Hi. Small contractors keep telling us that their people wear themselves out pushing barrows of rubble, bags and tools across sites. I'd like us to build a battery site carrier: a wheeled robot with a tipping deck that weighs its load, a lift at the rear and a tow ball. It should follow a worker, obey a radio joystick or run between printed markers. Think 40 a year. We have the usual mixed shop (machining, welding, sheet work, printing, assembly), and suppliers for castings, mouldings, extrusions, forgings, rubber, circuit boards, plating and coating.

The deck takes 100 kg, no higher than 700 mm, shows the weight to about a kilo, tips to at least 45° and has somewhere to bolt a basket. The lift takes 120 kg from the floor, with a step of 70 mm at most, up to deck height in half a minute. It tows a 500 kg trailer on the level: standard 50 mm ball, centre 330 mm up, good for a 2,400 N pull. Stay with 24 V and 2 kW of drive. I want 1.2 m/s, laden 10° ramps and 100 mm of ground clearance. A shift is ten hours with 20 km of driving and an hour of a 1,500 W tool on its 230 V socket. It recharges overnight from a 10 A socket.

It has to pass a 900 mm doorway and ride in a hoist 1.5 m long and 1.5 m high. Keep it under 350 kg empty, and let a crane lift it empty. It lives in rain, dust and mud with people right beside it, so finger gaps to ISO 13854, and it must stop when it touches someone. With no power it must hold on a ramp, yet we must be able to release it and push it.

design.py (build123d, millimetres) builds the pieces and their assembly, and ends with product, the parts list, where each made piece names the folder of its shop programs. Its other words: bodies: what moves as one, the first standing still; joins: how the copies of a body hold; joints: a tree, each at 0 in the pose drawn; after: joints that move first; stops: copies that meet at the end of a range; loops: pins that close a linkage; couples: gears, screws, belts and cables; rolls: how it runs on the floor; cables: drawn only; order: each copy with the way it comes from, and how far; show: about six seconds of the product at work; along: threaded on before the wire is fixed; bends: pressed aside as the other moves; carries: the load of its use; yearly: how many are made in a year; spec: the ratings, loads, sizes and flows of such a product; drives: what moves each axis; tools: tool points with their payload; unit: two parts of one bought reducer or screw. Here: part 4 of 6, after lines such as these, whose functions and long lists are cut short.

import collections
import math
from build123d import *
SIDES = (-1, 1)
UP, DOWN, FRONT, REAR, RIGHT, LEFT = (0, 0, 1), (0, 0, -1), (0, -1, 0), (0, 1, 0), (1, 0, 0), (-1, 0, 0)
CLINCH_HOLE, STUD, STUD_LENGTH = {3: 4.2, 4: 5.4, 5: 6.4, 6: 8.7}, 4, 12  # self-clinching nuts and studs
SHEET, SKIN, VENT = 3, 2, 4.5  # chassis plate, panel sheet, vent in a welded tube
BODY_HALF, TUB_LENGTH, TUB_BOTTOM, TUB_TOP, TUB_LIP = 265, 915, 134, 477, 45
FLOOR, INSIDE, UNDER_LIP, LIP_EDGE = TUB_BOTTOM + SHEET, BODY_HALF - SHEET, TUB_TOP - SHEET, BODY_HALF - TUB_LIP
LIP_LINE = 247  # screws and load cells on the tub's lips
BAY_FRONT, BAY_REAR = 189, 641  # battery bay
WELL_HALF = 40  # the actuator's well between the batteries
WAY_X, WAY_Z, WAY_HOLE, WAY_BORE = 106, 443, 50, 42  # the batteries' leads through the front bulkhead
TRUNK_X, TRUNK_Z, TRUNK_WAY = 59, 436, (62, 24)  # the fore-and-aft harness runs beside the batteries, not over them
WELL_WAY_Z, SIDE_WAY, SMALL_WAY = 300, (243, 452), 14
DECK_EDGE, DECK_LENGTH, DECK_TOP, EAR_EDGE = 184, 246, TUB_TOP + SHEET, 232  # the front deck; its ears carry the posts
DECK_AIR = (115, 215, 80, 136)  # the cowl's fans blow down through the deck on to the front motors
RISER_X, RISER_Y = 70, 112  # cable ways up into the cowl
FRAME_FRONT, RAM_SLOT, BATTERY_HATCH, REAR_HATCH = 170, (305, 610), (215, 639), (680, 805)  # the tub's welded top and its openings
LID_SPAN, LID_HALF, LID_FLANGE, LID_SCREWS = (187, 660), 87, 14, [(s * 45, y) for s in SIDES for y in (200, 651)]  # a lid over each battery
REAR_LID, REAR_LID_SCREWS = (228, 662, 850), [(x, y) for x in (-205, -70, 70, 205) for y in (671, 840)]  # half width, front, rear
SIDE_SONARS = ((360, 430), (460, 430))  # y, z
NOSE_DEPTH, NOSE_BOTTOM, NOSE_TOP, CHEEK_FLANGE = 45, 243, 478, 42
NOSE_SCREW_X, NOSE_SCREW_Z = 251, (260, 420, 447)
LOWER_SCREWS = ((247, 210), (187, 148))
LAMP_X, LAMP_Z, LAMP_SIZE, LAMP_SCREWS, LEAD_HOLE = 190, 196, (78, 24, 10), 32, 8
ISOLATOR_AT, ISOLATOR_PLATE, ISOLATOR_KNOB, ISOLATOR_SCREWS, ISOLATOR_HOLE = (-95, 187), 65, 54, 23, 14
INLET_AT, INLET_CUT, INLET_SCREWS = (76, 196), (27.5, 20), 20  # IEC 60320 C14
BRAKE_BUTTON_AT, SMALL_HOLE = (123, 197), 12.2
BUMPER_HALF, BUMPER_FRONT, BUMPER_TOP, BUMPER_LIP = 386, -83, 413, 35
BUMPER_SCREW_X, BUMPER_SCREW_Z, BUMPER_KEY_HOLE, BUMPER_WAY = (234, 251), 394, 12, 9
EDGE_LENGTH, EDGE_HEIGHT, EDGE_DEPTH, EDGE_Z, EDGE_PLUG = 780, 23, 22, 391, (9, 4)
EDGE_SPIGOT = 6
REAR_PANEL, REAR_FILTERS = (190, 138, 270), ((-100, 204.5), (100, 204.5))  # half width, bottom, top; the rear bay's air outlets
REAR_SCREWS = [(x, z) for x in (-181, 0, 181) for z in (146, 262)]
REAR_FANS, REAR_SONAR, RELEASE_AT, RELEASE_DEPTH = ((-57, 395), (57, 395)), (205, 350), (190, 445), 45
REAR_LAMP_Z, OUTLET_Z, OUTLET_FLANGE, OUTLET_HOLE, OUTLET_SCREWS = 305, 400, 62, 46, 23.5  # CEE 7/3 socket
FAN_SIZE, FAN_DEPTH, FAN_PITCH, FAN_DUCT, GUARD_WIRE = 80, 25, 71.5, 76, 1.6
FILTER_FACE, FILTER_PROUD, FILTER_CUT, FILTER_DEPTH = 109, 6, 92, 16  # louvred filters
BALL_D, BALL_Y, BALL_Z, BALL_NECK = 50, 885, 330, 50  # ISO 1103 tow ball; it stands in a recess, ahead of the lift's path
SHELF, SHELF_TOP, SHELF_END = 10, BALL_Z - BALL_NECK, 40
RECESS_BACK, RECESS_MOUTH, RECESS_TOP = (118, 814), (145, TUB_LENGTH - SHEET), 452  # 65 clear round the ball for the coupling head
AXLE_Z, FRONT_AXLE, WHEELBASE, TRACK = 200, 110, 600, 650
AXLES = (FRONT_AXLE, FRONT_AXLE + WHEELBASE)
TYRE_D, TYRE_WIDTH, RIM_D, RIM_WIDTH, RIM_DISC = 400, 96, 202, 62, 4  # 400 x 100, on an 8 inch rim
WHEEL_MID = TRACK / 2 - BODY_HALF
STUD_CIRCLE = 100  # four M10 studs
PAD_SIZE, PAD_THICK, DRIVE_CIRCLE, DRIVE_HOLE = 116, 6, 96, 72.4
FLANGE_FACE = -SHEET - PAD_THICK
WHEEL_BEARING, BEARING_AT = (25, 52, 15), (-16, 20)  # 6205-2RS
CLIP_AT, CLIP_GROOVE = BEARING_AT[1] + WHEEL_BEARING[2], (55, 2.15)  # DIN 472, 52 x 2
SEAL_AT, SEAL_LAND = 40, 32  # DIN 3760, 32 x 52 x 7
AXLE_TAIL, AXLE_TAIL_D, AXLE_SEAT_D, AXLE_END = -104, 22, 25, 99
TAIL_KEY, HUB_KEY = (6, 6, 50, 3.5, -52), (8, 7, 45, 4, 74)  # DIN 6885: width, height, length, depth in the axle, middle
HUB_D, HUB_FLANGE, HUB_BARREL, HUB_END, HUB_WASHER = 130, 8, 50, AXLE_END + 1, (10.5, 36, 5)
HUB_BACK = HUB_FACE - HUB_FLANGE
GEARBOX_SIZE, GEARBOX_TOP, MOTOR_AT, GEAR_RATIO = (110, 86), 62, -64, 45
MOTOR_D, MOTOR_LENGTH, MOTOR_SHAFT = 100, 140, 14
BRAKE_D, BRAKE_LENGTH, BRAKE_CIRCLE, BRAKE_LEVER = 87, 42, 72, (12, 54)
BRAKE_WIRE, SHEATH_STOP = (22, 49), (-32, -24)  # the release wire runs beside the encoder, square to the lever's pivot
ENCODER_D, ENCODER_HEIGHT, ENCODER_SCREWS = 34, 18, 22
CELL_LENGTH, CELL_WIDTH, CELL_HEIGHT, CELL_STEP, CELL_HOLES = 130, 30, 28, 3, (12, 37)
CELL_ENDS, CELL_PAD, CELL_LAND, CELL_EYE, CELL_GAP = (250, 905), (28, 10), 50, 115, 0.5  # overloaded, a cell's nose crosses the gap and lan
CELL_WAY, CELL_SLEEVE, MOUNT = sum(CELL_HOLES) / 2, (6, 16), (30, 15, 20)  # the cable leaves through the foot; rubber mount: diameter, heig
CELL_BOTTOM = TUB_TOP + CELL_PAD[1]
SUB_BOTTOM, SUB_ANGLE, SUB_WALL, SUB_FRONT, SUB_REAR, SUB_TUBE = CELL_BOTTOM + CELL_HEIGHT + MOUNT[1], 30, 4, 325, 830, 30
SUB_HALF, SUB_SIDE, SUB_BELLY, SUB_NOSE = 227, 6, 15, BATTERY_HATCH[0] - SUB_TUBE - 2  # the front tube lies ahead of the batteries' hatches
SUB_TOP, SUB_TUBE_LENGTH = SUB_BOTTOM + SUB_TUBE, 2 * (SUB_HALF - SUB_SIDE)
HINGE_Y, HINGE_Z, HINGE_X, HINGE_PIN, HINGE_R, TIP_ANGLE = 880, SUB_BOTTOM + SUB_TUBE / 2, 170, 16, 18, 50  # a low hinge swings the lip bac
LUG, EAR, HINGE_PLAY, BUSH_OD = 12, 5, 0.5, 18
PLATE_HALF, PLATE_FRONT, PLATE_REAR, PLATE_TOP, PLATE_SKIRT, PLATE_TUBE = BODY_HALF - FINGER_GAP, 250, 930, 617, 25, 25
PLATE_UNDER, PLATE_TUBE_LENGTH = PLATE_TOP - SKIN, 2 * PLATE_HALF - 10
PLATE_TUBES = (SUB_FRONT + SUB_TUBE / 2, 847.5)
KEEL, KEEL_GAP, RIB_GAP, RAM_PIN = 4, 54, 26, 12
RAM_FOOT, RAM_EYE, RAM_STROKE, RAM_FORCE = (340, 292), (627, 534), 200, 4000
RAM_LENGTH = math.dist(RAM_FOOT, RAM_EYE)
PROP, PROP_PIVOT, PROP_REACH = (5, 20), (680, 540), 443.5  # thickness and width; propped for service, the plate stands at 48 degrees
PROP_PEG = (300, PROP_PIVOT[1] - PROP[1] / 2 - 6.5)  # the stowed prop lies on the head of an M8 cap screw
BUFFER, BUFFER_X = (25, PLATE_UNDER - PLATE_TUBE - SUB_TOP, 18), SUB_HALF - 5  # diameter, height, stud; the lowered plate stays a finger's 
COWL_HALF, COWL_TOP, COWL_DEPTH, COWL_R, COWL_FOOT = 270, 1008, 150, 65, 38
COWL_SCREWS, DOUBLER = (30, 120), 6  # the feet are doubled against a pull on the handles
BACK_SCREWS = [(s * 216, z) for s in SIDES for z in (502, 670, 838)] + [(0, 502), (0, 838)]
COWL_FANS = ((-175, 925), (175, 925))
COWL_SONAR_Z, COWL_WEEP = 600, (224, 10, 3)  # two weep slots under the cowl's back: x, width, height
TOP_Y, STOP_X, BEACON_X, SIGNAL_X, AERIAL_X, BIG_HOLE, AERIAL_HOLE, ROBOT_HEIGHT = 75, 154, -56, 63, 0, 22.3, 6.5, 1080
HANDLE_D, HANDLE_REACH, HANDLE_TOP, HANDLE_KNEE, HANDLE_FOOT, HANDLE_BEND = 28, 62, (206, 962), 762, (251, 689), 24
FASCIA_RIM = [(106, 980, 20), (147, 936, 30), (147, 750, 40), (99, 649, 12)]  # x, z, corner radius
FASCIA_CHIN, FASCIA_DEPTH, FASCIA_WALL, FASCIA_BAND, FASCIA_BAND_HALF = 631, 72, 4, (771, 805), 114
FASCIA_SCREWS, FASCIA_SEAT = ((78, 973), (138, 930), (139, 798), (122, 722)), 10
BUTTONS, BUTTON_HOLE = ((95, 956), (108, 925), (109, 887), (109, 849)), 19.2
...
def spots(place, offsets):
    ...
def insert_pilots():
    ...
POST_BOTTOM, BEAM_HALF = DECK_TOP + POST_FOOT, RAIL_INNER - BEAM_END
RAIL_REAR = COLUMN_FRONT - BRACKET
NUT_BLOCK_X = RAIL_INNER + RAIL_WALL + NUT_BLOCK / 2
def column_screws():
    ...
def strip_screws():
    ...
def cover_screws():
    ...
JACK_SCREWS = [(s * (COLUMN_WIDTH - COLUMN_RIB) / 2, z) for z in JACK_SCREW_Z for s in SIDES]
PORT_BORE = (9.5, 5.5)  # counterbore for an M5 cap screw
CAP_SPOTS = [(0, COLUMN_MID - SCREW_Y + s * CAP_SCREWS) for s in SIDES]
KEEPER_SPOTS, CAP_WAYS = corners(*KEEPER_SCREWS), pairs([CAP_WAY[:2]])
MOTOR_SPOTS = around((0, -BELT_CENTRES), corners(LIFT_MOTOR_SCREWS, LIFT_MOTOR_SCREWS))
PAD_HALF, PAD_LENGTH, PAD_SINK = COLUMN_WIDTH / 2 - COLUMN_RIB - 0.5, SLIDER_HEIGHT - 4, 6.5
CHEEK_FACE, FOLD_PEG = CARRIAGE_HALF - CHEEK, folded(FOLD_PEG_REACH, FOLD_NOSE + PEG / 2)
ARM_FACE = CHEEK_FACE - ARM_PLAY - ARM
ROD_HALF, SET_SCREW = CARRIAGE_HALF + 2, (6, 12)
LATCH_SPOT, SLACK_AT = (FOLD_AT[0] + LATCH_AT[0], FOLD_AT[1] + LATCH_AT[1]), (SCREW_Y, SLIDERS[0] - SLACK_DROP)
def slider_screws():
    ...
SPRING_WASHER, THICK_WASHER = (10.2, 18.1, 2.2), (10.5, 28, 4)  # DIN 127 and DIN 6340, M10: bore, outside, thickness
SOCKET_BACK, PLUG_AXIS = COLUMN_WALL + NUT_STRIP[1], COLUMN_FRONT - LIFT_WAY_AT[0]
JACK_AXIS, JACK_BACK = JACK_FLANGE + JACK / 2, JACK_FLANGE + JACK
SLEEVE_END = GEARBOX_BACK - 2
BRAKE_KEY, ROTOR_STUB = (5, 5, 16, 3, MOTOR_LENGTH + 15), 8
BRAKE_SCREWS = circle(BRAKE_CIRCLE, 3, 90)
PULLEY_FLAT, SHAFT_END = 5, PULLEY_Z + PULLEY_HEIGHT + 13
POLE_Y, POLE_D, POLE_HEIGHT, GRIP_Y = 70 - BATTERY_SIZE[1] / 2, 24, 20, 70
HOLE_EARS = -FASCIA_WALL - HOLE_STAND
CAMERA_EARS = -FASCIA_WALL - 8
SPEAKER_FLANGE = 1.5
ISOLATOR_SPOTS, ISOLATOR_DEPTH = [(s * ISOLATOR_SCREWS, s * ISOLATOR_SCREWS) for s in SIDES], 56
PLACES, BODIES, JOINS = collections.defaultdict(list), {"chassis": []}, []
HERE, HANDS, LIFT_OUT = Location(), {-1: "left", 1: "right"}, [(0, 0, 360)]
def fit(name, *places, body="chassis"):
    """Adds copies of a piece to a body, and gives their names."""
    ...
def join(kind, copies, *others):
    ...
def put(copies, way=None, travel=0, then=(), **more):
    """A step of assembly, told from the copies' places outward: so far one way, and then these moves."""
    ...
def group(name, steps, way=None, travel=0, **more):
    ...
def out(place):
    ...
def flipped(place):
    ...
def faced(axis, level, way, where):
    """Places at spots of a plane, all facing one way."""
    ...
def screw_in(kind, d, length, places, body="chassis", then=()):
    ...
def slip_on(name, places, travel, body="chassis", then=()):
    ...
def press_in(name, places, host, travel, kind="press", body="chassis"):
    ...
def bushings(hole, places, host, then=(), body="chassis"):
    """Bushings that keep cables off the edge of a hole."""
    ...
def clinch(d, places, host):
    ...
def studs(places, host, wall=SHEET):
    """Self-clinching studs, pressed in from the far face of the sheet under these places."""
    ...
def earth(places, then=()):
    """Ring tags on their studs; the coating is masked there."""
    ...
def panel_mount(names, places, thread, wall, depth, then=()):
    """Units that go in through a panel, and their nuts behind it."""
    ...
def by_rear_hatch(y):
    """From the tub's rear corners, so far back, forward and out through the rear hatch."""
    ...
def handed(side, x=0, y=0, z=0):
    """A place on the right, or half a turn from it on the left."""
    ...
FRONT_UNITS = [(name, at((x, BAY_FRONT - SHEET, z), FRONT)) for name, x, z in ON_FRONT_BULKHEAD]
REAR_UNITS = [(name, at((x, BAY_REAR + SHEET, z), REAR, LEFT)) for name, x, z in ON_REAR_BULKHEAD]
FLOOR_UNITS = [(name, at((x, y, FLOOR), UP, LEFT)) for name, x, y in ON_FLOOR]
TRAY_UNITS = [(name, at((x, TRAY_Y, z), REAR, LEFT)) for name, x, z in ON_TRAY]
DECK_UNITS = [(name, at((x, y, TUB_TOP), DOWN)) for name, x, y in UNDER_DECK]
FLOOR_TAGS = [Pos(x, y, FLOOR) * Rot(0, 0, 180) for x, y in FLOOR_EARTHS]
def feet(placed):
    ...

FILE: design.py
def tub_weldment():
    tub = fit("Tub", HERE)
    steps = put(tub)
    for name, placed, y, way in (("Front bulkhead", FRONT_UNITS, BAY_FRONT - SHEET, FRONT), ("Rear bulkhead", REAR_UNITS, BAY_REAR + SHEET, REAR)):
        wall = join("weld", fit(name, HERE), *tub)
        steps += group(name.lower(), put(wall) + studs(feet(placed), *wall) + clinch(5, faced("Y", y, way, clamp_screws()), *wall), way, 300)
    steps += studs(feet(FLOOR_UNITS) + FLOOR_TAGS, *tub)
    for s in SIDES:
        nuts = fit("Clinch nut M6", *faced("Z", UNDER_LIP, DOWN, [(x, y) for x, y in lip_bolts() if x * s > 0]))
        steps += put(join("press", nuts, *tub), DOWN, 10, [(-s * TUB_LIP, 0, 0), *LIFT_OUT])
        steps += put(join("weld", fit("Battery seat", *seat_places(s)), *tub), UP, 20, [(-s * 10, 0, 0), *LIFT_OUT])
    steps += put(join("weld", fit("Well wall", *[Pos(s * (WELL_HALF + SKIN / 2), BAY_FRONT, FLOOR) for s in SIDES]), *tub, "Front bulkhead-1", "Rear bulkhead-1"), UP, 350)
    for s in SIDES:
        steps += put(join("weld", fit("Motor pad", *[hub_place(s, y) * Pos(0, 0, FLANGE_FACE) for y in AXLES]), *tub), (-s, 0, 0), 60)
    shelf, recess = join("weld", fit("Hitch shelf", HERE), *tub, "Rear wall-1"), join("weld", fit("Hitch recess", HERE), "Hitch shelf-1", "Tail deck-1")
    steps += put(shelf, REAR, 120) + group("hitch recess", put(recess) + clinch(4, [flipped(p) for p in spots(OUTLET_PLACE * Pos(0, 0, -SHEET), OUTLET_SPOTS)], *recess), UP, 210)
    for name, way, nuts in (("Rear wall", REAR, faced("Y", TUB_LENGTH - SHEET, FRONT, REAR_SCREWS)), ("Front frame", FRONT, faced("Y", SHEET, REAR, pairs(LOWER_SCREWS)))):
        wall = join("weld", fit(name, HERE), *tub)
        steps += group(name.lower(), put(wall) + clinch(4, nuts, *wall), way, 30)
    for name, nuts, walls in (("Hatch frame", frame_nuts(), ["Front bulkhead-1", "Rear bulkhead-1", "Well wall-1", "Well wall-2"]), ("Tail deck", tail_nuts(), ["Rear wall-1"])):
        top = join("weld", fit(name, HERE), *tub, *walls)
        steps += group(name.lower(), put(top) + clinch(5, faced("Z", UNDER_LIP, DOWN, nuts), *top), UP, 20)
    for s, hand in HANDS.items():
        cheek, back = join("weld", fit(f"{hand.title()} nose cheek", HERE), *tub), ("Y", SKIN + SHEET - NOSE_DEPTH, REAR)
        nuts = clinch(4, faced(*back, [(s * NOSE_SCREW_X, z) for z in NOSE_SCREW_Z]), *cheek) + clinch(5, faced(*back, [(s * x, BUMPER_SCREW_Z) for x in BUMPER_SCREW_X]), *cheek)
        steps += group(f"{hand} nose cheek", put(cheek) + nuts, FRONT, 30)
    steps += put(join("weld", fit("Cell pad", *cell_places(TUB_TOP)), *tub), UP, 20)
    return group("tub", steps)


def hub_place(side, y):
    return at((side * BODY_HALF, y, AXLE_Z), (side, 0, 0), (0, side, 0))


def seat_places(side):
    return [Pos(side * BATTERY_X, BATTERY_Y, FLOOR) * handed(t) for t in SIDES]


def cell_places(z):
    return [handed(end, 0, y, z) * Pos(s * LIP_LINE, 0, 0) for y, end in zip(CELL_ENDS, (1, -1)) for s in SIDES]


WHEELS = {f"{end} {HANDS[s]} wheel": (s, y) for end, y in zip(("front", "rear"), AXLES) for s in SIDES}


def motor_place(side, y):
    return hub_place(side, y) * at((0, GEARBOX_TOP, MOTOR_AT), REAR, RIGHT)


def key_place(place, d, key):
    return place * at((d / 2 - key[3], 0, key[4]), RIGHT, UP)


def wheel_drive(wheel):
    """Bearing cartridge and gearmotor, built on the bench, put in from inside and bolted to the wall from outside."""
    (s, y), rotor = WHEELS[wheel], f"{wheel} rotor"
    hub, motor, outward, inward, sideways = hub_place(s, y), motor_place(s, y), (s, 0, 0), (-s, 0, 0), (0, s, 0)
    along, brake = lambda z: hub * Pos(0, 0, z), motor * Pos(0, 0, MOTOR_LENGTH)
    housing = fit("Bearing housing", hub)

    def bearing(z):
        return put(fit("Wheel bearing outer ring", along(z)) + fit("Wheel bearing inner ring", along(z), body=wheel), outward, 70)

    steps = put(housing) + bearing(BEARING_AT[0]) + slip_on("Outer spacer", [along(BEARING_AT[0] + WHEEL_BEARING[2])], 55)
    steps += slip_on("Inner spacer", [along(BEARING_AT[0] + WHEEL_BEARING[2])], 55, wheel) + bearing(BEARING_AT[1])
    steps += slip_on("Circlip", [along(CLIP_AT)], 20) + press_in("Shaft seal", [along(SEAL_AT)], *housing, 15)  # seal and lip are drawn as fitted
    steps += slip_on("Axle", [hub], 160, wheel)
    steps += put(fit("Gearbox key", key_place(hub, AXLE_TAIL_D, TAIL_KEY), body=wheel), sideways, 70)
    steps += put(fit("Wheel gearbox", hub) + fit("Gearbox sleeve", hub, body=wheel) + fit("Wheel motor", motor) + fit("Wheel rotor", motor, body=rotor), inward, 100)
    tail = flipped(along(SLEEVE_END - THICK_WASHER[2]))
    steps += slip_on("Thick washer", [flipped(along(SLEEVE_END))], 10, wheel) + slip_on("Spring washer", [tail], 10, wheel) + screw_in("Bolt", 10, 25, [tail * Pos(0, 0, SPRING_WASHER[2])], wheel)
    steps += put(fit("Brake key", key_place(motor, MOTOR_SHAFT, BRAKE_KEY), body=rotor), sideways, 60)
    steps += put(fit("Brake", brake) + fit("Brake disc", brake, body=rotor), UP, 60) + screw_in("Cap screw", 4, 50, spots(brake * Pos(0, 0, BRAKE_LENGTH), BRAKE_SCREWS))
    encoder = brake * Pos(0, 0, BRAKE_LENGTH)
    steps += put(fit("Encoder", encoder) + join("glue", fit("Encoder hub", encoder, body=rotor), f"Wheel rotor-{len(PLACES['Wheel rotor'])}"), UP, 20)  # retaining compound
    steps += screw_in("Cap screw", 3, 8, spots(encoder * Pos(0, 0, 3), corners(ENCODER_SCREWS, 0)))
    hatch = FRAME_FRONT - GEARBOX_TOP if y == FRONT_AXLE else REAR_HATCH[0] + GEARBOX_TOP
    steps = group(f"{wheel} drive", steps, inward, AXLE_END + TUB_LIP + 2, then=[(0, hatch - y, 0), *LIFT_OUT]) + screw_in("Cap screw", 8, 35, spots(hub, circle(DRIVE_CIRCLE)))
    steps += put(fit("Hub key", key_place(hub, AXLE_SEAT_D, HUB_KEY), body=wheel), sideways, 40)
    steps += group(f"{wheel} hub", put(fit("Hub", hub, body=wheel)) + screw_in("Bolt", 10, 25, [flipped(p) for p in spots(along(HUB_BACK), circle(STUD_CIRCLE))], wheel), outward, 70)
    return steps + slip_on("Hub washer", [along(HUB_END)], 10, wheel) + screw_in("Bolt", 10, 25, [along(HUB_END + HUB_WASHER[2])], wheel)


def road_wheel(wheel):
    hub = hub_place(*WHEELS[wheel])
    middle = hub * Pos(0, 0, WHEEL_MID)
    return (put(fit("Rim", middle, body=wheel) + fit("Tyre", middle, body=wheel), out(hub), 110)
            + slip_on("Lock nut M10", spots(middle * Pos(0, 0, RIM_DISC / 2), circle(STUD_CIRCLE)), 40, wheel))


BOARD_PLACE = at((BOARD_AT[0], TRAY_Y - SHEET + BOARD_STAND, BOARD_AT[1]), REAR, LEFT)


def units(placed, travel=STUD_LENGTH, then=()):
    steps = []
    for name, place in placed:
        steps += slip_on(name, [place], travel, then=then) + slip_on("Lock nut M4", feet([(name, place * Pos(0, 0, UNIT_FOOT))]), travel, then=then)
    return steps


def power_bay():
    steps = earth(FLOOR_TAGS, LIFT_OUT) + units(FRONT_UNITS + REAR_UNITS + FLOOR_UNITS[:2], 40, LIFT_OUT) + units(FLOOR_UNITS[2:], 22, [(0, 160, 0)])  # the inverter goes in from behind
    for s in SIDES:
        gland = at((s * INSIDE, *LIFT_WAY_AT), (-s, 0, 0), UP)
        steps += slip_on("Cable gland", [gland], 52, then=by_rear_hatch(LIFT_WAY_AT[0])) + slip_on("Panel nut M25", [flipped(gland * Pos(0, 0, -SHEET))], 10)
        steps += panel_mount(["Sonar"], faced("X", s * BODY_HALF, (s, 0, 0), SIDE_SONARS), 18, SHEET, 45, LIFT_OUT)
        steps += bushings(SMALL_WAY, [at((s * SIDE_WAY[0], BAY_REAR, SIDE_WAY[1]), FRONT)], "Rear bulkhead-1", [(-s * TUB_LIP, 0, 0), *LIFT_OUT])
    steps += bushings(SMALL_WAY, [at((0, BAY_REAR, WELL_WAY_Z), FRONT)], "Rear bulkhead-1", [(0, -40, 0), *LIFT_OUT])
    steps += slip_on("Grommet", faced("Y", BAY_FRONT, REAR, pairs([(WAY_X, WAY_Z)])), 15)
    for y, way in ((BAY_FRONT - SHEET, FRONT), (BAY_REAR + SHEET, REAR)):
        steps += slip_on("Trunk grommet", faced("Y", y, way, pairs([(TRUNK_X, TRUNK_Z)])), 15)
    height, inside = BATTERY_SEAT[1], SEAT_END - BATTERY_SEAT[0] / 2 - 5
    for k, seat in enumerate(seat_places(-1) + seat_places(1), 1):
        pads = [seat * at((x, y, height / 2), way) for x, y, way in ((0, SEAT_END, FRONT), (-SEAT_HALF, inside, RIGHT), (SEAT_HALF, inside, LEFT))]
        steps += put(join("glue", fit("Battery pad", *pads), f"Battery seat-{k}"), UP, 360)
    steps += slip_on("Battery", [Pos(s * BATTERY_X, BATTERY_Y, FLOOR) for s in SIDES], 360)
    for y, sense in ((BAY_FRONT, 1), (BAY_REAR, -1)):
        steps += put(fit("Battery clamp", *[handed(sense, s * CLAMP_X, y, BATTERY_TOP) for s in SIDES]), (0, sense, 0), 30, [(0, 0, 60)])
        steps += screw_in("Cap screw", 5, 10, faced("Y", y + sense * SHEET, (0, sense, 0), clamp_screws()), then=[(0, sense * 30, 0), (0, 0, 60)])
    return steps


def amber_lamps(y, way, z):
    lamps = faced("Y", y, way, pairs([(LAMP_X, z)]))
    return slip_on("Amber lamp", lamps, 15) + screw_in("Cap screw", 3, 10, [p for lamp in lamps for p in spots(lamp * Pos(0, 0, 5), corners(LAMP_SCREWS, 0))])


def filters(name, y, centres, host):
    return join("press", fit(name, *[at((x, y, z), REAR, LEFT) for x, z in centres]), host)  # they snap in; drawn without barbs


def fans(y, centres, host):
    """Two filter fans in a wall that faces the rear; they blow inward."""
    frames = faced("Y", y - FILTER_DEPTH, FRONT, centres)
    parts = filters("Fan filter", y, centres, host) + fit("Fan", *frames) + fit("Fan rotor", *frames) + fit("Fan guard", *[frame * Pos(0, 0, FAN_DEPTH) for frame in frames])
    return put(parts, REAR, 120)


def front_end():
    isolator, inlet, button = faced("Y", -SKIN, FRONT, (ISOLATOR_AT, INLET_AT, BRAKE_BUTTON_AT))
    lower, tag = fit("Lower panel", HERE), [at((LOWER_EARTH[0], 0, LOWER_EARTH[1]), REAR, UP)]
    steps = put(lower) + clinch(3, faced("Y", 0, REAR, lower_panel_nuts()), *lower) + studs(tag, *lower, SKIN) + earth(tag)
    steps += amber_lamps(-SKIN, FRONT, LAMP_Z) + put(fit("Isolator", isolator), REAR, 10)
    steps += put(fit("Isolator plate", isolator), FRONT, 10) + screw_in("Button screw", 4, 16, spots(isolator * Pos(0, 0, 7), ISOLATOR_SPOTS)) + slip_on("Isolator knob", [isolator], 30)
    steps += slip_on("Mains inlet", [inlet], 30) + screw_in("Countersunk screw", 3, 8, spots(inlet * Pos(0, 0, 3), corners(INLET_SCREWS, 0))) + panel_mount(["Brake button"], [button], 12, SKIN, 22)
    steps = group("lower panel", steps, FRONT, 120) + screw_in("Button screw", 4, 8, faced("Y", -SKIN, FRONT, pairs(LOWER_SCREWS)))
    panel = put(fit("Front panel", HERE)) + bushings(LEAD_HOLE, [at((0, SKIN - NOSE_DEPTH, EDGE_Z), REAR)], "Front panel-1", [(0, NOSE_DEPTH, 0)])
    steps += group("front panel", panel, FRONT, 60) + screw_in("Button screw", 4, 8, faced("Y", -NOSE_DEPTH, FRONT, pairs([(NOSE_SCREW_X, z) for z in NOSE_SCREW_Z])))
    steps += put(fit("Bumper", HERE), FRONT, 60) + screw_in("Button screw", 5, 12, faced("Y", -NOSE_DEPTH - SHEET, FRONT, pairs([(x, BUMPER_SCREW_Z) for x in BUMPER_SCREW_X])))
    return steps + press_in("Safety edge", [at((0, BUMPER_FRONT, EDGE_Z), FRONT)], "Bumper-1", 10, "glue")


def rear_end():
    steps = amber_lamps(TUB_LENGTH, REAR, REAR_LAMP_Z)
    for name, spot, size, depth in (("Sonar", REAR_SONAR, 18, 30), ("Release knob", RELEASE_AT, 22, RELEASE_DEPTH)):
        steps += panel_mount([name], faced("Y", TUB_LENGTH, REAR, pairs([spot])), size, SHEET, depth, by_rear_hatch(TUB_LENGTH - depth - 5))
    steps += fans(RECESS_BACK[1], REAR_FANS, "Hitch recess-1") + slip_on("Mains outlet", [OUTLET_PLACE], 30, then=[(0, 100, 0)])
    steps += screw_in("Button screw", 4, 12, spots(OUTLET_PLACE * Pos(0, 0, 4), OUTLET_SPOTS), then=[(30, 0, 0), (0, 100, 0)])
    under = at((0, BALL_Y, SHELF_TOP - SHELF), DOWN)  # the nut is held there, and the ball is screwed into it
    steps += slip_on("Washer M20", [under], 25, then=[(0, 60, 0)]) + slip_on("Lock nut M20", [under * Pos(0, 0, 3)], 16, then=[(0, 60, 0)])
    steps += slip_on("Tow ball", [Pos(0, BALL_Y, SHELF_TOP)], 45, then=[(0, 70, 0)])
    cover, tag = fit("Rear panel", HERE), [at((REAR_EARTH[0], REAR_SEAT, REAR_EARTH[1]), FRONT, DOWN)]
    panel = put(cover) + studs(tag, *cover, SKIN) + earth(tag) + put(filters("Air filter", REAR_SEAT + SKIN, REAR_FILTERS, *cover), REAR, 20)
    steps += put(join("glue", fit("Rear gasket", HERE), "Rear wall-1"), REAR, 10) + group("rear panel", panel, REAR, 30)
    return steps + screw_in("Button screw", 4, 12, faced("Y", REAR_SEAT + SKIN, REAR, REAR_SCREWS))


RAM_WAY = (0, (RAM_EYE[0] - RAM_FOOT[0]) / RAM_LENGTH, (RAM_EYE[1] - RAM_FOOT[1]) / RAM_LENGTH)
RAM_PLACE = at((0, *RAM_FOOT), RAM_WAY)


def pinned(name, x, spot, side, body, clip_from, then=()):
    """A headed pin that goes in from one side, and its clip."""
    _, grip, groove, width = PINS[name]
    head = at((x + side * grip / 2, *spot), (side, 0, 0), tuple(-c for c in clip_from))
    return slip_on(f"{name.title()} pin", [head], grip + 10, body, then) + put(fit(f"E-clip {groove}", head * Pos(0, 0, -grip - PIN_PLAY - width), body=body), clip_from, 25)


def lids():
    over_batteries = [Pos(s * BATTERY_X, 0, 0) for s in SIDES]
    steps = put(join("glue", fit("Battery gasket", *over_batteries) + fit("Deck gasket", HERE), "Hatch frame-1"), UP, 10)
    steps += put(fit("Battery lid", *over_batteries), UP, 30) + screw_in("Button screw", 5, 12, [p for lid in over_batteries for p in spots(lid * Pos(0, 0, LID_SEAT + SKIN), LID_SCREWS)])
    return steps + put(fit("Deck lid", HERE), UP, 30) + screw_in("Button screw", 5, 12, faced("Z", LID_SEAT + SHEET, UP, REAR_LID_SCREWS))


def weighing_deck():
    cells, lug_x, ear_x = cell_places(CELL_BOTTOM), HINGE_X + LUG / 2, (HINGE_X - HINGE_PLAY - EAR / 2, HINGE_X + LUG + 1 + HINGE_PLAY + EAR / 2)
    steps = slip_on("Load cell", cells, 20) + screw_in("Cap screw", 8, 35, [p for cell in cells for p in spots(cell * Pos(0, 0, CELL_HEIGHT - CELL_STEP), [(0, y) for y in CELL_HOLES])])
    steps += slip_on("Cell mount", [cell * Pos(0, CELL_EYE, CELL_HEIGHT) for cell in cells], MOUNT[2] + 2)
    tubes = fit("Subframe tube", *[Pos(0, y, SUB_BOTTOM + SUB_TUBE / 2) for y in (SUB_NOSE + SUB_TUBE / 2, SUB_REAR - SUB_TUBE / 2)])
    keels, rails = fit("Keel", *[Pos(s * (KEEL_GAP + KEEL) / 2, 0, 0) for s in SIDES]), fit("Subframe rail", *[handed(s, SUB_HALF, (SUB_FRONT + SUB_REAR) / 2, SUB_BOTTOM) for s in SIDES])
    frame = put(tubes[:1]) + put(join("weld", keels, *tubes), DOWN, 40) + put(tubes[1:], REAR, 40)
    for s, rail in zip(SIDES, rails):
        side = join("weld", fit("Subframe side", Pos(s * (SUB_HALF - SUB_SIDE / 2), 0, 0)), *tubes)
        frame += put(side, (s, 0, 0), 20) + put(join("weld", [rail], *side), (s, 0, 0), 20)
    frame += put(join("weld", fit("Hinge ear", *[Pos(s * x, 0, 0) for s in SIDES for x in ear_x]), tubes[1]), REAR, 20)
    inner, outer = -KEEL_GAP / 2, -KEEL_GAP / 2 - KEEL  # the left keel's faces; the prop turns on a screw whose lock nut is left just free
    frame += put(fit("Deck prop", Pos(outer - PROP[0] / 2, 0, 0)), LEFT, 20)
    frame += screw_in("Button screw", 8, 20, faced("X", inner, RIGHT, [PROP_PIVOT]), then=LIFT_OUT) + slip_on("Lock nut M8", faced("X", outer - PROP[0], LEFT, [PROP_PIVOT]), 25)
    frame += screw_in("Cap screw", 8, 16, faced("X", outer, LEFT, [PROP_PEG])) + slip_on("Lock nut M8", faced("X", inner, RIGHT, [PROP_PEG]), 20, then=LIFT_OUT)
    frame += put(fit("Actuator", RAM_PLACE, body="ram") + fit("Actuator rod", RAM_PLACE, body="rod"), DOWN, 300) + pinned("foot", 0, RAM_FOOT, 1, "chassis", DOWN)
    steps += group("subframe", frame, UP, 330)
    steps += slip_on("Lock nut M8", faced("Z", SUB_BOTTOM + SUB_WALL, UP, pairs([(LIP_LINE, (SUB_FRONT + SUB_REAR) / 2 + y) for y in SUB_HOLES])), 30)
    plate = fit("Tipping plate", HERE, body="plate")
    tubes = join("weld", fit("Plate tube", *[Pos(0, y, PLATE_UNDER - PLATE_TUBE / 2) for y in PLATE_TUBES], body="plate"), *plate)
    lugs = join("weld", fit("Hinge lug", *[Pos(s * lug_x, 0, 0) for s in SIDES], body="plate"), *plate, tubes[1])
    deck = put(plate) + put(tubes, DOWN, 40) + put(join("weld", fit("Plate rib", *[Pos(s * (RIB_GAP + KEEL) / 2, 0, 0) for s in SIDES], body="plate"), *plate, *tubes), DOWN, 40) + put(lugs, DOWN, 40)
    for s, lug in zip(SIDES, lugs):
        deck += press_in("Hinge bush", [at((s * (HINGE_X + LUG), HINGE_Y, HINGE_Z), (s, 0, 0))], lug, 20, body="plate")  # sold oversize for an H7 seat; drawn as fitted
    deck += slip_on("Buffer", faced("Z", PLATE_UNDER - PLATE_TUBE, DOWN, pairs([(BUFFER_X, PLATE_TUBES[0])])), BUFFER[2] + 2, "plate")
    steps += group("plate", deck, UP, 120)
    for s in SIDES:
        steps += pinned("hinge", s * sum(ear_x) / 2, (HINGE_Y, HINGE_Z), s, "chassis", DOWN)
    return steps + pinned("rod", 0, RAM_EYE, 1, "plate", REAR, [(40, 0, 0), (0, 0, SUB_TOP + 14 - RAM_EYE[1]), (BODY_HALF, 0, 0)])


def fascia_group():
    wall, fascia = FASCIA_WALL, fit("Fascia", HERE)
    meter, display, camera, speaker = on(CONTROL_PANEL, *METER_AT), on(CONTROL_PANEL, *DISPLAY_AT, wall + DISPLAY_STAND), on(CAMERA_BAND, 0, CAMERA_Z), on(SPEAKER_PANEL, 0, SPEAKER_Z)
    steps = put(fascia) + panel_mount(["Push button", "Button cap"], [on(CONTROL_PANEL, *b) for b in pairs(BUTTONS)], 19, wall, 30)
    steps += panel_mount(["Small button"], [at((-FASCIA_RIM[1][0], *SERVICE_AT), LEFT)], 12, wall, 22)
    steps += put(fit("Battery meter", meter) + fit("Meter screen", meter), out(meter), 25) + screw_in("Tapping screw", 2.9, 9.5, spots(meter * Pos(0, 0, 3), corners(*METER_SCREWS)))
    steps += press_in("Display window", [on(CONTROL_PANEL, *DISPLAY_AT, PANE)], *fascia, 10, "glue")
    steps += put(fit("Weight display", display) + fit("Display screen", display), -out(display), 40)
    steps += screw_in("Tapping screw", 2.2, 6.5, [flipped(p) for p in spots(display * Pos(0, 0, -1.6), corners(*DISPLAY_SCREWS))])
    steps += press_in("Camera gasket", [flipped(camera * Pos(0, 0, -wall))], *fascia, 80, "glue")
    steps += put(fit("Camera", camera) + fit("Camera lens", *spots(camera, corners(CAMERA_BASE / 2, 0))), REAR, 80)
    steps += screw_in("Tapping screw", 2.9, 9.5, [flipped(p) for p in spots(camera * Pos(0, 0, CAMERA_EARS - 3), corners(CAMERA_SCREWS, 0))])
    sensors = [on(SPEAKER_PANEL, *spot) for spot in HOLE_SENSORS]
    steps += put(fit("Hole sensor", *sensors), -out(speaker), 40)
    steps += screw_in("Tapping screw", 2.2, 6.5, [flipped(p) for sensor in sensors for p in spots(sensor * Pos(0, 0, HOLE_EARS - 1.5), corners(HOLE_SCREWS, 0))], then=[(0, 40, 10)])
    steps += slip_on("Speaker", [speaker], 35) + slip_on("Speaker grille", [speaker * Pos(0, 0, SPEAKER_FLANGE)], 10)
    steps += screw_in("Tapping screw", 2.9, 9.5, spots(speaker * Pos(0, 0, SPEAKER_FLANGE + 1), circle(2 * SPEAKER_SCREWS, 4, 0)))
    return put(join("glue", fit("Fascia gasket", HERE), "Cowl face-1"), FRONT, 10) + group("fascia", steps, FRONT, 30) + screw_in("Cap screw", 4, 16, faced("Y", -FASCIA_SEAT, FRONT, pairs(FASCIA_SCREWS)))


def insert_group():
    sonars, light, insert = faced("Y", 0, FRONT, pairs(TWIN_SONARS)), at((0, 0, HEADLIGHT_Z), FRONT), fit("Light insert", HERE)
    steps = put(insert) + put(join("glue", fit("Insert gasket", HERE), *insert), REAR, 10) + put(fit("Twin sonar", *sonars), REAR, 20) + put(fit("Headlight", light), REAR, 40)
    steps += screw_in("Tapping screw", 2.9, 13, faced("Y", INSERT_FLANGE, REAR, insert_pilots()))
    return group("light insert", steps, FRONT, 40) + screw_in("Cap screw", 4, 20, faced("Y", -INSERT_SEAT, FRONT, INSERT_SCREWS))


def cowl():
    tray = put(fit("Electronics tray", HERE)) + press_in("Standoff", spots(BOARD_PLACE * Pos(0, 0, -BOARD_STAND), BOARD_HOLES), "Electronics tray-1", 12) + studs(feet(TRAY_UNITS), "Electronics tray-1")
    tray += slip_on("Control board", [BOARD_PLACE], 10) + screw_in("Cap screw", 3, 6, spots(BOARD_PLACE * Pos(0, 0, BOARD_SIZE[2]), BOARD_HOLES)) + units(TRAY_UNITS)
    deck = put(fit("Front deck", HERE)) + clinch(5, faced("Z", TUB_TOP, DOWN, TRAY_SCREWS), "Front deck-1") + studs(feet(DECK_UNITS), "Front deck-1") + units(DECK_UNITS)
    deck += press_in("Deck kerb", faced("Z", DECK_TOP, UP, pairs([(sum(DECK_AIR[:2]) / 2, sum(DECK_AIR[2:]) / 2)])), "Front deck-1", 10, "glue")
    steps = group("front deck", deck, UP, 50) + slip_on("Grommet", faced("Z", DECK_TOP, UP, pairs([(RISER_X, RISER_Y)])), 15)
    steps += group("tray", tray, UP, 20) + screw_in("Button screw", 5, 10, faced("Z", DECK_TOP + SHEET, UP, TRAY_SCREWS))
    band = fit("Cowl band", HERE)
    face, rim = join("weld", fit("Cowl face", HERE), *band), join("weld", fit("Cowl rim", HERE), *band)
    shell = put(band) + put(join("weld", fit("Cowl doubler", *[handed(s, LIP_LINE, COWL_DEPTH / 2, DECK_TOP + SKIN) for s in SIDES]), *band), FRONT, COWL_DEPTH)
    shell += group("face", put(face) + clinch(4, faced("Y", SHEET, REAR, pairs(FASCIA_SCREWS) + INSERT_SCREWS), *face), FRONT, 20)
    shell += group("rim", put(rim) + clinch(4, faced("Y", COWL_DEPTH - SHEET, FRONT, BACK_SCREWS), *rim), REAR, 20)
    for s in SIDES:
        handle, ends = fit(f"{HANDS[s].title()} handle", HERE), [(s * x, z) for x, z in (HANDLE_TOP, HANDLE_FOOT)]
        shell += group(f"{HANDS[s]} handle", put(handle) + press_in("Insert", faced("Y", 0, REAR, ends), *handle, 15), FRONT, 10)  # the inserts are melted in
        for end, inward in zip(ends, (30, 60)):  # through a fan's opening, and through the window
            shell += screw_in("Cap screw", 8, 16, faced("Y", SHEET, REAR, [end]), then=[(-s * inward, 0, 0), (0, COWL_DEPTH, 0)])
        shell += panel_mount(["Sonar"], [at((s * COWL_HALF, TOP_Y, COWL_SONAR_Z), (s, 0, 0))], 18, SKIN, 85, [(0, COWL_DEPTH, 0)])
    for names, xs, thread, depth in ((["Emergency stop", "Stop head"], (-STOP_X, STOP_X), 22, 47), (["Beacon"], [BEACON_X], 22, 40), (["Signal lamp"], [SIGNAL_X], 22, 40), (["Aerial"], [AERIAL_X], 6, 18)):
        shell += panel_mount(names, [Pos(x, TOP_Y, COWL_TOP) for x in xs], thread, SKIN, depth)
    steps += group("cowl", shell + fascia_group() + insert_group(), UP, 340)
    for s in SIDES:
        for y in COWL_SCREWS:
            past_tray = [(-s * 20, 0, 30), (0, COWL_DEPTH - 12 - y, 0), (-s * 35, 0, 0), (0, 40, 0)]
            steps += screw_in("Cap screw", 6, 20, [Pos(s * LIP_LINE, y, DECK_TOP + SKIN + DOUBLER)], then=past_tray)
    return steps + fans(COWL_DEPTH, COWL_FANS, *rim) + put(join("glue", fit("Cowl gasket", HERE), *rim), REAR, 10)


def cowl_back():
    """It slides down between cowl and beam."""
    return put(fit("Cowl back", HERE), REAR, 12, [(0, 0, 540)]) + screw_in("Button screw", 4, 12, faced("Y", BACK_SEAT + SKIN, REAR, BACK_SCREWS))


def frame():
    top, beam = BEAM_BOTTOM + BEAM_HEIGHT, fit("Beam", Pos(0, POST_Y, BEAM_BOTTOM + BEAM_HEIGHT / 2))
    steps = put(beam) + put(join("weld", fit("Ring pad", *[Pos(s * FRONT_RING_X, POST_Y, top) for s in SIDES]), *beam), UP, 20)
    for s in SIDES:
        post = join("weld", fit("Post", Pos(s * POST_X, POST_Y, (POST_BOTTOM + BEAM_BOTTOM) / 2) * Rot(0, 90, 0)), *beam)
        steps += put(post, DOWN, 20) + put(join("weld", fit("Post foot", handed(s, LIP_LINE, POST_Y, DECK_TOP)), *post), DOWN, 20)
        steps += put(join("weld", fit("Gusset", handed(s, POST_X + POST_WIDTH / 2, POST_Y, BEAM_BOTTOM)), *post, *beam), DOWN, 20)
        steps += put(join("weld", fit("Beam end", Pos(s * (BEAM_HALF + BEAM_END / 2), 0, 0)), *beam), (s, 0, 0), 20)
    steps = group("frame", steps, UP, 30) + screw_in("Cap screw", 6, 20, faced("Z", POST_BOTTOM, UP, pairs([(LIP_LINE, POST_Y + s * POST_SCREWS) for s in SIDES])))
    return steps + slip_on("Swivel ring", [Pos(s * FRONT_RING_X, POST_Y, top + RING_PAD[1]) for s in SIDES], 25)

def side_rail(s):
    hand, outward, inward, face = HANDS[s].title(), (s, 0, 0), (-s, 0, 0), RAIL_FRONT - BLOCK
    steps = put(fit(f"{hand} column bracket", HERE), outward, 20) + screw_in("Button screw", 8, 20, faced("X", s * (BODY_HALF + BRACKET), outward, BRACKET_BOLTS))
    for y, z in BRACKET_BOLTS:
        steps += slip_on("Lock nut M8", [at((s * INSIDE, y, z), inward)], 43, then=by_rear_hatch(y))
    steps += slip_on("Swivel ring", [at((s * (BODY_HALF + BRACKET), *REAR_RING_AT), outward, UP)], 25) + slip_on("Lock nut M10", [at((s * BODY_HALF, *REAR_RING_AT), inward)], 13)
    steps += bushings(LIFT_WAY, [at((s * RAIL_WAY[0], RAIL_REAR, RAIL_WAY[1]), FRONT)], f"{hand} column bracket-1")
    roller, (button, key) = at((s * RAIL_INNER, *ROLLER_AT), inward), faced("Y", face, FRONT, [(s * x, z) for x, z in (RAIL_BUTTON, RAIL_KEY)])
    rail = put(fit(f"{hand} side rail", HERE)) + put(fit("Nut block", Pos(s * NUT_BLOCK_X, 0, 0)), FRONT, 120) + screw_in("Bolt", 6, 12, [Pos(s * NUT_BLOCK_X, NUT_BLOCK_BOLT, RAIL_TOP)])
    rail += put(fit("Roller stud", roller) + fit("Roller", roller), inward, 20)
    end = put(fit("Switch block", handed(s, 0, RAIL_FRONT - BLOCK / 2))) + panel_mount(["Small button"], [button], 12, BLOCK, 22) + panel_mount(["Key switch", "Switch key"], [key], 12, BLOCK, 22)
    rail += group(f"{HANDS[s]} switch block", end, FRONT, 30) + screw_in("Button screw", 5, 20, faced("Y", face, FRONT, [(s * RAIL_PORT_X, z) for z in RAIL_PORTS]))
    return steps, group(f"{HANDS[s]} rail", rail, FRONT, 4, then=[(s * 80, 0, 0)]) + screw_in("Cap screw", 8, 20, faced("X", s * BEAM_HALF, inward, [(y, RAIL_SCREW_Z) for y in RAIL_SCREWS])) \
        + screw_in("Countersunk screw", 5, 20, faced("Y", COLUMN_FRONT, REAR, [(s * RAIL_PORT_X, z) for z in RAIL_PORTS]))


BELT_Z = PULLEY_Z + PULLEY_HUB + 2 + BELT_WIDTH / 2


def column(s):
    hand, inward, screw, motor = HANDS[s], (-s, 0, 0), f"{HANDS[s]} lead screw", f"{HANDS[s]} lift motor"
    axis, inner, sunk = Pos(s * COLUMN_X, SCREW_Y, 0), s * COLUMN_INNER, END_PLATE - PORT_BORE[1]
    shaft, head, foot = axis * Pos(0, -BELT_CENTRES, 0), axis * Pos(0, 0, COLUMN_TOP), axis * Pos(0, 0, COLUMN_BOTTOM) * Rot(0, 180, 0)

    def slider(name, z):
        place = handed(s, COLUMN_X, SCREW_Y, z)
        steps = put(fit("Slider", place, body="carriage"))
        for t in SIDES:
            pad = place * at((0, t * SLIDER_HALF, SLIDER_HEIGHT / 2), (0, t, 0))
            steps += slip_on("Slider pad", [pad], 10, "carriage") + screw_in("Cap screw", 5, 12, spots(pad * Pos(0, 0, PAD - PAD_SINK), corners(PAD_SCREWS, 0)), "carriage")
        return group(f"{hand} {name} slider", steps, UP, SHAFT_END - z + 10)

    def on_front(y, where):
        return faced("Y", y, FRONT, [(s * x, z) for x, z in where])

    tube, base, low_switch = fit(f"{hand.title()} column", HERE), fit("Foot plate", foot), axis * Pos(0, -MAGNET_Y, COLUMN_BOTTOM - GROOVE)
    *pilots, keeper = on_front(COLUMN_FRONT, strip_screws())
    steps = put(tube) + put(fit("Nut strip", Pos(s * COLUMN_X, COLUMN_FRONT + COLUMN_WALL, 0)), DOWN, 820) + screw_in("Cap screw", 5, 10, pilots) + screw_in("Button screw", 5, 10, [keeper])
    steps += slip_on("Column socket", on_front(COLUMN_FRONT, COLUMN_WAYS[:1]), 15)
    tail = put(base) + press_in("Foot bush", [axis * Pos(0, 0, COLUMN_BOTTOM)], *base, 15)  # the bush is drawn as fitted
    tail += slip_on("Low switch", [low_switch], 10) + screw_in("Countersunk screw", 3, 12, [low_switch * Pos(0, LOW_SCREW, LOW_SWITCH[2])])
    steps += group(f"{hand} foot", tail, DOWN, 20) + screw_in("Cap screw", 5, 20, spots(foot * Pos(0, 0, sunk), PORTS))
    under = handed(s, COLUMN_X, SCREW_Y, SLIDERS[0] - NUT_FLANGE)
    nut, carrier = fit("Lead nut", axis * Pos(0, 0, SLIDERS[0]), body="carriage"), fit("Nut carrier", under, body="carriage")
    guide = put(carrier) + press_in("Magnet", [flipped(under * Pos(0, -s * MAGNET_Y, MAGNET_SINK + MAGNET[1] - CARRIER))], *carrier, 20, "glue", "carriage")
    spindle = put(fit("Lead screw", axis, body=screw) + nut) + group(f"{hand} nut carrier", guide, DOWN, 190)
    spindle += screw_in("Cap screw", 5, 16, [flipped(p) for p in spots(under * Pos(0, 0, CARRIER_SINK - CARRIER), LEAD_NUT_SCREWS)], "carriage")
    spindle += slider("lower", SLIDERS[0]) + slip_on("Shoulder screw", [flipped(p) for p in spots(under * Pos(0, 0, NUT_FLANGE), CATCH_SCREWS)], 50, "carriage")
    join("rests", [f"Slider-{len(PLACES['Slider'])}"], *nut)
    steps += group(f"{hand} spindle", spindle, UP, 1150) + slider("upper", SLIDERS[1])
    plate, seat, top = fit("Head plate", head), axis * Pos(0, 0, HEAD_TOP - HEAD_SEAT), axis * Pos(0, 0, HEAD_TOP)
    drive = put(plate) + put(fit("Lift motor", shaft * Pos(0, 0, COLUMN_TOP)) + fit("Lift motor shaft", shaft, body=motor), DOWN, 50)
    steps += group(f"{hand} head", drive + screw_in("Button screw", 5, 25, spots(top, MOTOR_SPOTS)), UP, 220) + screw_in("Cap screw", 5, 20, spots(head * Pos(0, 0, sunk), PORTS))
    steps += put(fit("Head bearing outer ring", seat) + fit("Head bearing inner ring", seat, body=screw), UP, 45)
    steps += slip_on("Bearing keeper", [top], 35) + screw_in("Button screw", 4, 12, spots(top * Pos(0, 0, KEEPER[2]), KEEPER_SPOTS))
    for place, body in ((axis, screw), (shaft, motor)):
        steps += slip_on("Pulley", [place * Pos(0, 0, PULLEY_Z)], 35, body) + slip_on("Lock nut M10", [place * Pos(0, 0, PULLEY_Z + PULLEY_HEIGHT)], 15, body)
    steps += put(fit("Belt", axis * Pos(0, -BELT_CENTRES / 2, BELT_Z)), in_place="wound")  # an endless belt: it goes on with its two pulleys, and the motor is then slid to tighten it
    steps += put(fit("Stop block", Pos(inner - s * STOP_BLOCK / 2, SCREW_Y, 0)), inward, 10)
    steps += screw_in("Button screw", 5, 16, faced("X", inner - s * STOP_BLOCK, inward, [(SCREW_Y + t * PORT_Y, z) for z in STOP_SCREW_Z for t in SIDES]))
    for t in SIDES:
        lip = at((inner, SCREW_Y, (COLUMN_BOTTOM + STOP_BOTTOM) / 2), (0, 0, s * t), (0, t, 0))
        steps += put(join("glue", fit("Slot strip", lip), *tube), (0, t, 0), 12, [(-s * 64, 0, 0)])
    switch, back = at((inner, LIMIT_Y, LIMIT_TOP), inward), Pos(s * COLUMN_X, COLUMN_REAR, 0)
    steps += slip_on("Limit switch", [switch], 10) + screw_in("Cap screw", 3, 35, spots(switch * Pos(0, 0, LIMIT_SIZE[0]), corners(0, LIMIT_SCREWS)))
    jack = fit("Jack", back)
    steps += put(jack + fit("Jack leg", back, body=f"{hand} jack"), REAR, 20) + screw_in("Cap screw", 5, 16, [back * p for p in faced("Y", JACK_FLANGE, REAR, JACK_SCREWS)])
    steps += press_in("Rear edge", [back * at((0, JACK_BACK, sum(REAR_EDGE[1:]) / 2), REAR, UP)], *jack, 10, "glue")
    steps += put(join("glue", fit("Edge strip", Pos(inner, COLUMN_FRONT + 1 + STRIP_WIDTH / 2, COLUMN_BOTTOM) * Rot(0, 0, 90 * s)), *tube), inward, 40)
    cap = put(fit(f"{hand.title()} column cap", Pos(s * COLUMN_X, COLUMN_MID, HEAD_TOP)))
    cap += panel_mount(["Sonar"], [at((s * (COLUMN_X + CAP_SONAR[0]), COLUMN_REAR, HEAD_TOP + CAP_SONAR[1]), REAR)], 18, CAP_WALL, 30, [(0, 0, -40)])
    steps += group(f"{hand} cap", cap, UP, 40) + screw_in("Button screw", 4, 40, spots(axis * Pos(0, 0, CAP_TOP), CAP_SPOTS))
    steps = group(f"{hand} column", steps, REAR, 30) + screw_in("Button screw", 6, 16, on_front(RAIL_REAR, column_screws()))
    steps += slip_on("Column plug", [at((s * COLUMN_X, COLUMN_FRONT, LIFT_WAY_AT[1]), FRONT, inward)], 12)
    return steps + put(fit(f"{hand.title()} cable cover", HERE), FRONT, 80) + screw_in("Button screw", 4, 8, on_front(RAIL_REAR - COVER_EAR, cover_screws()))


def platform():
    arms = fit("Platform arm", *[Pos(s * (ARM_FACE + ARM / 2), 0, 0) for s in SIDES], body="platform")
    tubes, deck = fit("Bearer", *[Pos(0, y, PLATFORM_UNDER + BEARER / 2) for y in BEARERS], body="platform"), fit("Platform", HERE, body="platform")
    steps = put(arms[:1]) + put(join("weld", tubes + fit("Deflector", HERE, body="platform"), *arms), RIGHT, 20) + put(arms[1:], RIGHT, 20)
    for bearer, y in zip(tubes[1:], BEARERS[1:]):
        for s in SIDES:
            steps += bushings(LEAD_HOLE, [at((0, y + s * BEARER / 2, PLATFORM_UNDER + BEARER / 2), (0, s, 0))], bearer, body="platform")
    latch = put(fit("Latch", at((CHEEK_FACE - 0.5 - LATCH_THREAD[2], *LATCH_SPOT), LEFT), body="platform") + fit("Latch pin", at((CHEEK_FACE, *LATCH_SPOT), LEFT), body="latch"))
    steps += group("latch", latch + put(fit("Latch nut", at((ARM_FACE, *LATCH_SPOT), LEFT), body="platform"), RIGHT, 20), LEFT, 15)
    steps += put(deck, UP, 30) + screw_in("Button screw", 4, 8, faced("Z", PLATFORM_TOP, UP, PLATFORM_SCREWS), "platform")
    for name, spot in (("Platform edge", (0, PLATFORM_EDGE[0])), ("Transmitter", TRANSMITTER_AT)):
        steps += press_in(name, [at((*spot, PLATFORM_TOP - SHEET), DOWN)], *deck, 40, "glue", "platform")
    return steps


def carriage():
    def cheek(s):
        plate = fit(f"{HANDS[s].title()} carriage cheek", HERE, body="carriage")
        steps = put(plate) + screw_in("Cap screw", 8, 12, faced("X", s * CHEEK_FACE, (-s, 0, 0), (REST_PEG, FOLD_PEG)), "carriage")
        steps += put(join("glue", fit("Top magnet", Pos(s * (CHEEK_FACE + CHEEK / 2), CHEEK_SPAN[0], TOP_MAGNET_Z), body="carriage"), *plate), FRONT, 15)
        switch = at((s * CARRIAGE_HALF, *SLACK_AT), (s, 0, 0), (0, s, 0))
        steps += slip_on("Slack switch", [switch], 10, "carriage") + screw_in("Cap screw", 3, 16, spots(switch * Pos(0, 0, SLACK_SWITCH[2]), corners(SLACK_SCREWS, 0)), "carriage")
        return steps + press_in("Transmitter", [at((s * CARRIAGE_HALF, *around((SCREW_Y, SLIDERS[0]), [CHEEK_TRANSMITTER])[0]), (s, 0, 0), UP)], *plate, 10, "glue", "carriage")

    steps = platform() + put(fit("Fold rod", Pos(0, *FOLD_AT), body="carriage"), RIGHT, 2 * ROD_HALF)
    for s in SIDES:
        steps += slip_on("Fold shim", [at((s * (CHEEK_FACE - FOLD_SHIM[2]), *FOLD_AT), (s, 0, 0))], 20, "carriage") + group(f"{HANDS[s]} cheek", cheek(s), (s, 0, 0), 30)
    steps = group("carriage", steps, REAR, 150)
    for s in SIDES:
        steps += screw_in("Countersunk screw", 8, 25, faced("X", s * CHEEK_FACE, (-s, 0, 0), slider_screws()), "carriage")
    return steps + screw_in("Set screw", *SET_SCREW, faced("Z", PLATFORM_UNDER, DOWN, pairs([(CHEEK_FACE + CHEEK / 2, FOLD_AT[0])])), "carriage")


def order_of_assembly():
    steps = tub_weldment()
    for wheel in WHEELS:
        steps += wheel_drive(wheel)
    brackets, rails = zip(*[side_rail(s) for s in SIDES])
    steps += brackets[0] + brackets[1] + power_bay()
    front = front_end()  # it stays open until the fuse block is wired
    steps += rear_end() + cowl() + front + lids() + cowl_back() + weighing_deck() + frame() + rails[0] + rails[1] + column(-1) + column(1) + carriage()
    for wheel in WHEELS:
        steps += road_wheel(wheel)
    return steps


ORDER = order_of_assembly()


def copies(name, piece):
    return [place * piece for place in PLACES[name]]


# ================================================================ cables
BEND, SHEATH_BEND = 3.6, 6  # bend radii, in cable diameters
RED, BLUE, DARK, PALE, EARTH, MAINS = "red plastic", "blue plastic", "black rubber", "grey plastic", "#8cb82a plastic", "orange plastic"


def end(name, k, x=0, y=0, z=0, way=DOWN):
    """Where a cable leaves a copy, in that piece's coordinates."""
    return PLACES[name][k - 1] * at((x, y, z), way)


def port(name, u, k=1):
    """A terminal on a cased unit's strip."""
    _, height, depth, _ = UNITS[name]
    return end(name, k, u, height / 2 + UNIT_STRIP[0] / 2, depth - 6, UP)


def driver(k, u):
    return port("Motor driver", u, k)


def stud(k):
    return end("Busbar block", 1, *BUSBAR_STUDS[k], UNITS["Busbar block"][2], UP)


def pole(k, side):
    """Both batteries have plus on side 1. The outer terminal's lug is turned toward the way in the bulkhead."""
    way = Vector(-side * (side == SIDES[k - 1]), -1).normalized()
    return end("Battery", k, side * BATTERY_POLES + way.X * POLE_D / 2, POLE_Y + way.Y * POLE_D / 2, BATTERY_SIZE[2] + POLE_HEIGHT * 0.6, way)


def fuse(name, side):
    u, v, cap = FUSE_STUDS[name]
    return end("Fuse block", 1, side * (u + cap / 2), v, UNITS["Fuse block"][2] - LUG_HEIGHT / 2, (side, 0, 0))


def contactor(k, side):
    """The rear (-1) or the front (1) terminal."""
    return end("Contactor", k, 0, side * CONTACTOR_STUDS, UNITS["Contactor"][2], UP)


def coil(k):
    return end("Contactor", k, 0, -UNITS["Contactor"][1] / 2, 35, FRONT)


def plug(name):
    return end("Control board", 1, *PLUGS[name], BOARD_SIZE[2], UP)


def tail(name, k=1, x=0, y=0):
    """A terminal on the back of a panel unit."""
    depth = {"Sonar": 30, "Twin sonar": 10, "Push button": 30, "Small button": 22, "Key switch": 22, "Brake button": 22, "Emergency stop": 47, "Beacon": 40, "Signal lamp": 40, "Aerial": 18,
             "Hole sensor": 16, "Headlight": 24, "Camera": 36, "Battery meter": 18, "Weight display": 1.6, "Speaker": 30, "Isolator": ISOLATOR_DEPTH, "Mains inlet": 24, "Mains outlet": 28,
             "Safety edge": EDGE_SPIGOT, "Release knob": RELEASE_DEPTH, "Column socket": SOCKET_BACK}
    return end(name, k, x, y, -depth.get(name, 0))


def wheel_motor(k):
    return end("Wheel motor", k, 0, MOTOR_D / 2 + 4, MOTOR_LENGTH - 28, REAR)


def brake(k):
    return end("Brake", k, 0, BRAKE_D / 2, 24, REAR)


def encoder(k):
    return end("Encoder", k, 0, ENCODER_D / 2, 12, REAR)


def sheath(k):
    return end("Brake", k, SHEATH_STOP[0], *BRAKE_WIRE, LEFT)


def release_wire(k):
    """A Bowden cable's bare end, from the stop of its sheath to the brake's lever."""
    return lead(1.5, "stainless steel", end("Brake", k, SHEATH_STOP[1], *BRAKE_WIRE, RIGHT), end("Brake", k, BRAKE_D / 2 - 2, *BRAKE_WIRE, LEFT))


def transmitter(k, side):
    return end("Transmitter", k, side * TRANSMITTER[0] / 2, 0, TRANSMITTER[2] / 2, (side, 0, 0))


def slack_switch(k):
    return end("Slack switch", k, SIDES[k - 1] * SLACK_SWITCH[0] / 2, 0, SLACK_SWITCH[2] / 2, (SIDES[k - 1], 0, 0))


def low_switch(k):
    return end("Low switch", k, 0, -LOW_SWITCH[1] / 2, LOW_SWITCH[2] / 2, FRONT)


def rear_edge(k):
    return end("Rear edge", k, (REAR_EDGE[1] - REAR_EDGE[2]) / 2, -GROOVE_X, 6, LEFT)


def groove(side, x, rise):
    """The way forward along a foot plate's groove, and up the column's chamber."""
    level = COLUMN_BOTTOM - GROOVE / 2
    return [(side * COLUMN_X + x, y, z) for y, z in ((COLUMN_REAR + 3, level), (SCREW_Y - BELT_CENTRES, level), (SCREW_Y - BELT_CENTRES, rise))]


def column_plug(k):
    return end("Column plug", k, PLUG_REACH, 0, PLUG_AXIS, RIGHT)


def cell(k):
    return end("Load cell", k, 0, CELL_WAY, -CELL_SLEEVE[1])


def fan(k, z=12):
    return end("Fan", k, 0, 0.2 - FAN_SIZE / 2, z, FRONT)


def tag(k):
    return end("Earth tag", k, 16, 0, 2.6, RIGHT)


def lead(d, finish, start, stop, *via, fixed="chassis", moving=None, bend=BEND):
    """A cable from terminal to terminal, bent round its corners."""
    r = bend * d
    line = [start.position, start.position + out(start) * (r + 2), *map(Vector, via), stop.position + out(stop) * (r + 2), stop.position]
    ways = [(b - a).normalized() for a, b in zip(line, line[1:])]
    through = [(line[0], ways[0])]
    for corner, a, b in zip(line[1:], ways, ways[1:]):
        reach = r * math.tan(math.radians(a.get_angle(b)) / 2)
        through += [(corner - a * reach, a), (corner + b * reach, b)] if reach > 1 else [(corner, (a + b).normalized())]
    through.append((line[-1], ways[-1]))
    bodies = [fixed] * (len(through) - 3) + [moving or fixed] * 3
    return {"d": d, "finish": finish, "through": [[body, [round(c, 2) for c in p], [round(c, 4) for c in w]] for body, (p, w) in zip(bodies, through)]}


# Rails:
#   24 V, 250 A: both batteries in parallel, each fused at its terminal, the fuse block's 250 A fuse, the isolator's first pole (300 A), the first contactor's input (50 mm2).
#     Four wheels at rated torque (104 A), inverter (69 A), lift (24 A), jacks (5 A) and actuator (8 A) take 210 A; with the wheels at their peak (208 A), 314 A for seconds.
#     The charger (75 A) feeds that input, so the fans run while it charges; on mains its interlock opens the contactor's coil.
#   24 V drive, 250 A: two contactors in series, each with a precharge resistor, and fused busbars. A red and a black lead each to driver 1 (front motors, 2 x 52 A peak, 16 mm2), driver 3 (rear motors),
#     the inverter, driver 4 (lift motors, 2 x 12 A, and jacks, 2 x 2.5 A; 6 mm2) and from there driver 2 (actuator; 1.5 mm2). Each wheel driver powers its two brake coils (0.9 A each) and reads its two encoders.
#     One cable and plug for each column take its motor, encoder, two end switches, jack (supply and bus), rear edge, the sonar in its cap, and the side rail's button and key to driver 4.
#   24 V control, 15 A: the fuse block's 15 A fuse, the isolator's second pole, the converter's input, and from there the safety relay, the battery meter and the control board.
#     Both emergency stops, the bumper's edge, the two rear edges (by way of driver 4's terminals) and the switches of both release knobs open the relay: with a knob pulled, the robot has no drive.
#     It drops each contactor on a channel of its own, and won't reset until both mirror contacts have closed.
#     Its third channel is the stop line, to driver 1 and in the bus cable to the others: it cuts their bridges and brake outputs, so the brakes close whatever the motors feed back.
#     Three transmitters report to the receiver, and silence counts as a stop. The platform's edge stops reversing and lowering; either slack switch stops lowering within 5 mm.
#     The wheels turn only with both jacks up and the platform latched, and creep at 0.2 m/s while a rear sonar sees something near. Unlatched, the lift runs only while both jacks bear on the floor.
#     The lift pauses 120 above the floor, and goes on only while a button is held. The deck tips only with the platform latched at its tipping height, and comes down only while a button is held, with the ram's pull limited to 1 kN to spare the prop.
#     While it is held, the red button feeds all four brake coils from this rail, through drivers 1 and 3. With flat batteries, the two knobs at the rear pull the brakes' levers through Bowden cables.
#     The board switches lamps, headlight and four fans, and runs the drivers' bus (with the jacks and the caps' two sonars) and the other twelve sonars' bus.
#   12 V, 12 A: converter, to the computer (with the camera on USB) and the radio receiver.
#   5 V, 1 A: on the board, to load cells, inertial unit, hole sensors, buttons, display and speaker.
#   230 V, 9 A: inlet to the charger and its fuse; inverter, with its breaker, to the outlet in a three-core cable.
#     Inlet, charger, lower panel, inverter and rear panel each have an earth wire to a stud of their own in the tub.
# A multicore cable is drawn as one line, and the ties that bundle the cables are left out
CABLES = [
    lead(12, RED, pole(1, 1), fuse("battery", -1), (-100, 190, 452)),
    lead(12, RED, pole(2, 1), fuse("battery", 1), (116, 196, 450), (100, 140, 452)),
    lead(12, DARK, pole(1, -1), stud(5), (-118, 192, 441), (-115, 120, 425), (-50, 50, 385), (40, 50, 365)),
    lead(12, DARK, pole(2, -1), stud(7), (113, 190, 460), (66, 156, 446), (59, 29, 409)),
    lead(12, RED, fuse("main", -1), tail("Isolator", 1, 14, 14), (-79, 97, 274)),
    lead(12, RED, tail("Isolator", 1, -14, 14), contactor(1, -1), (-108, 98, 265), (-100, 80, 335), (-15, 4, 318)),
    lead(12, RED, contactor(1, 1), contactor(2, 1)),
    lead(12, RED, contactor(2, -1), stud(13)),
    lead(9, RED, port("Charger", -20), end("Contactor", 1, -LUG_CAP / 2, -CONTACTOR_STUDS, UNITS["Contactor"][2] - LUG_HEIGHT / 2, LEFT), (5, 73, 243)),
    lead(4, RED, fuse("control", -1), tail("Isolator", 1, 14, -14), (-57, 76, 259)),
    lead(9, DARK, port("Charger", 30), stud(6), (20, 20, 315), (70, 30, 350)),
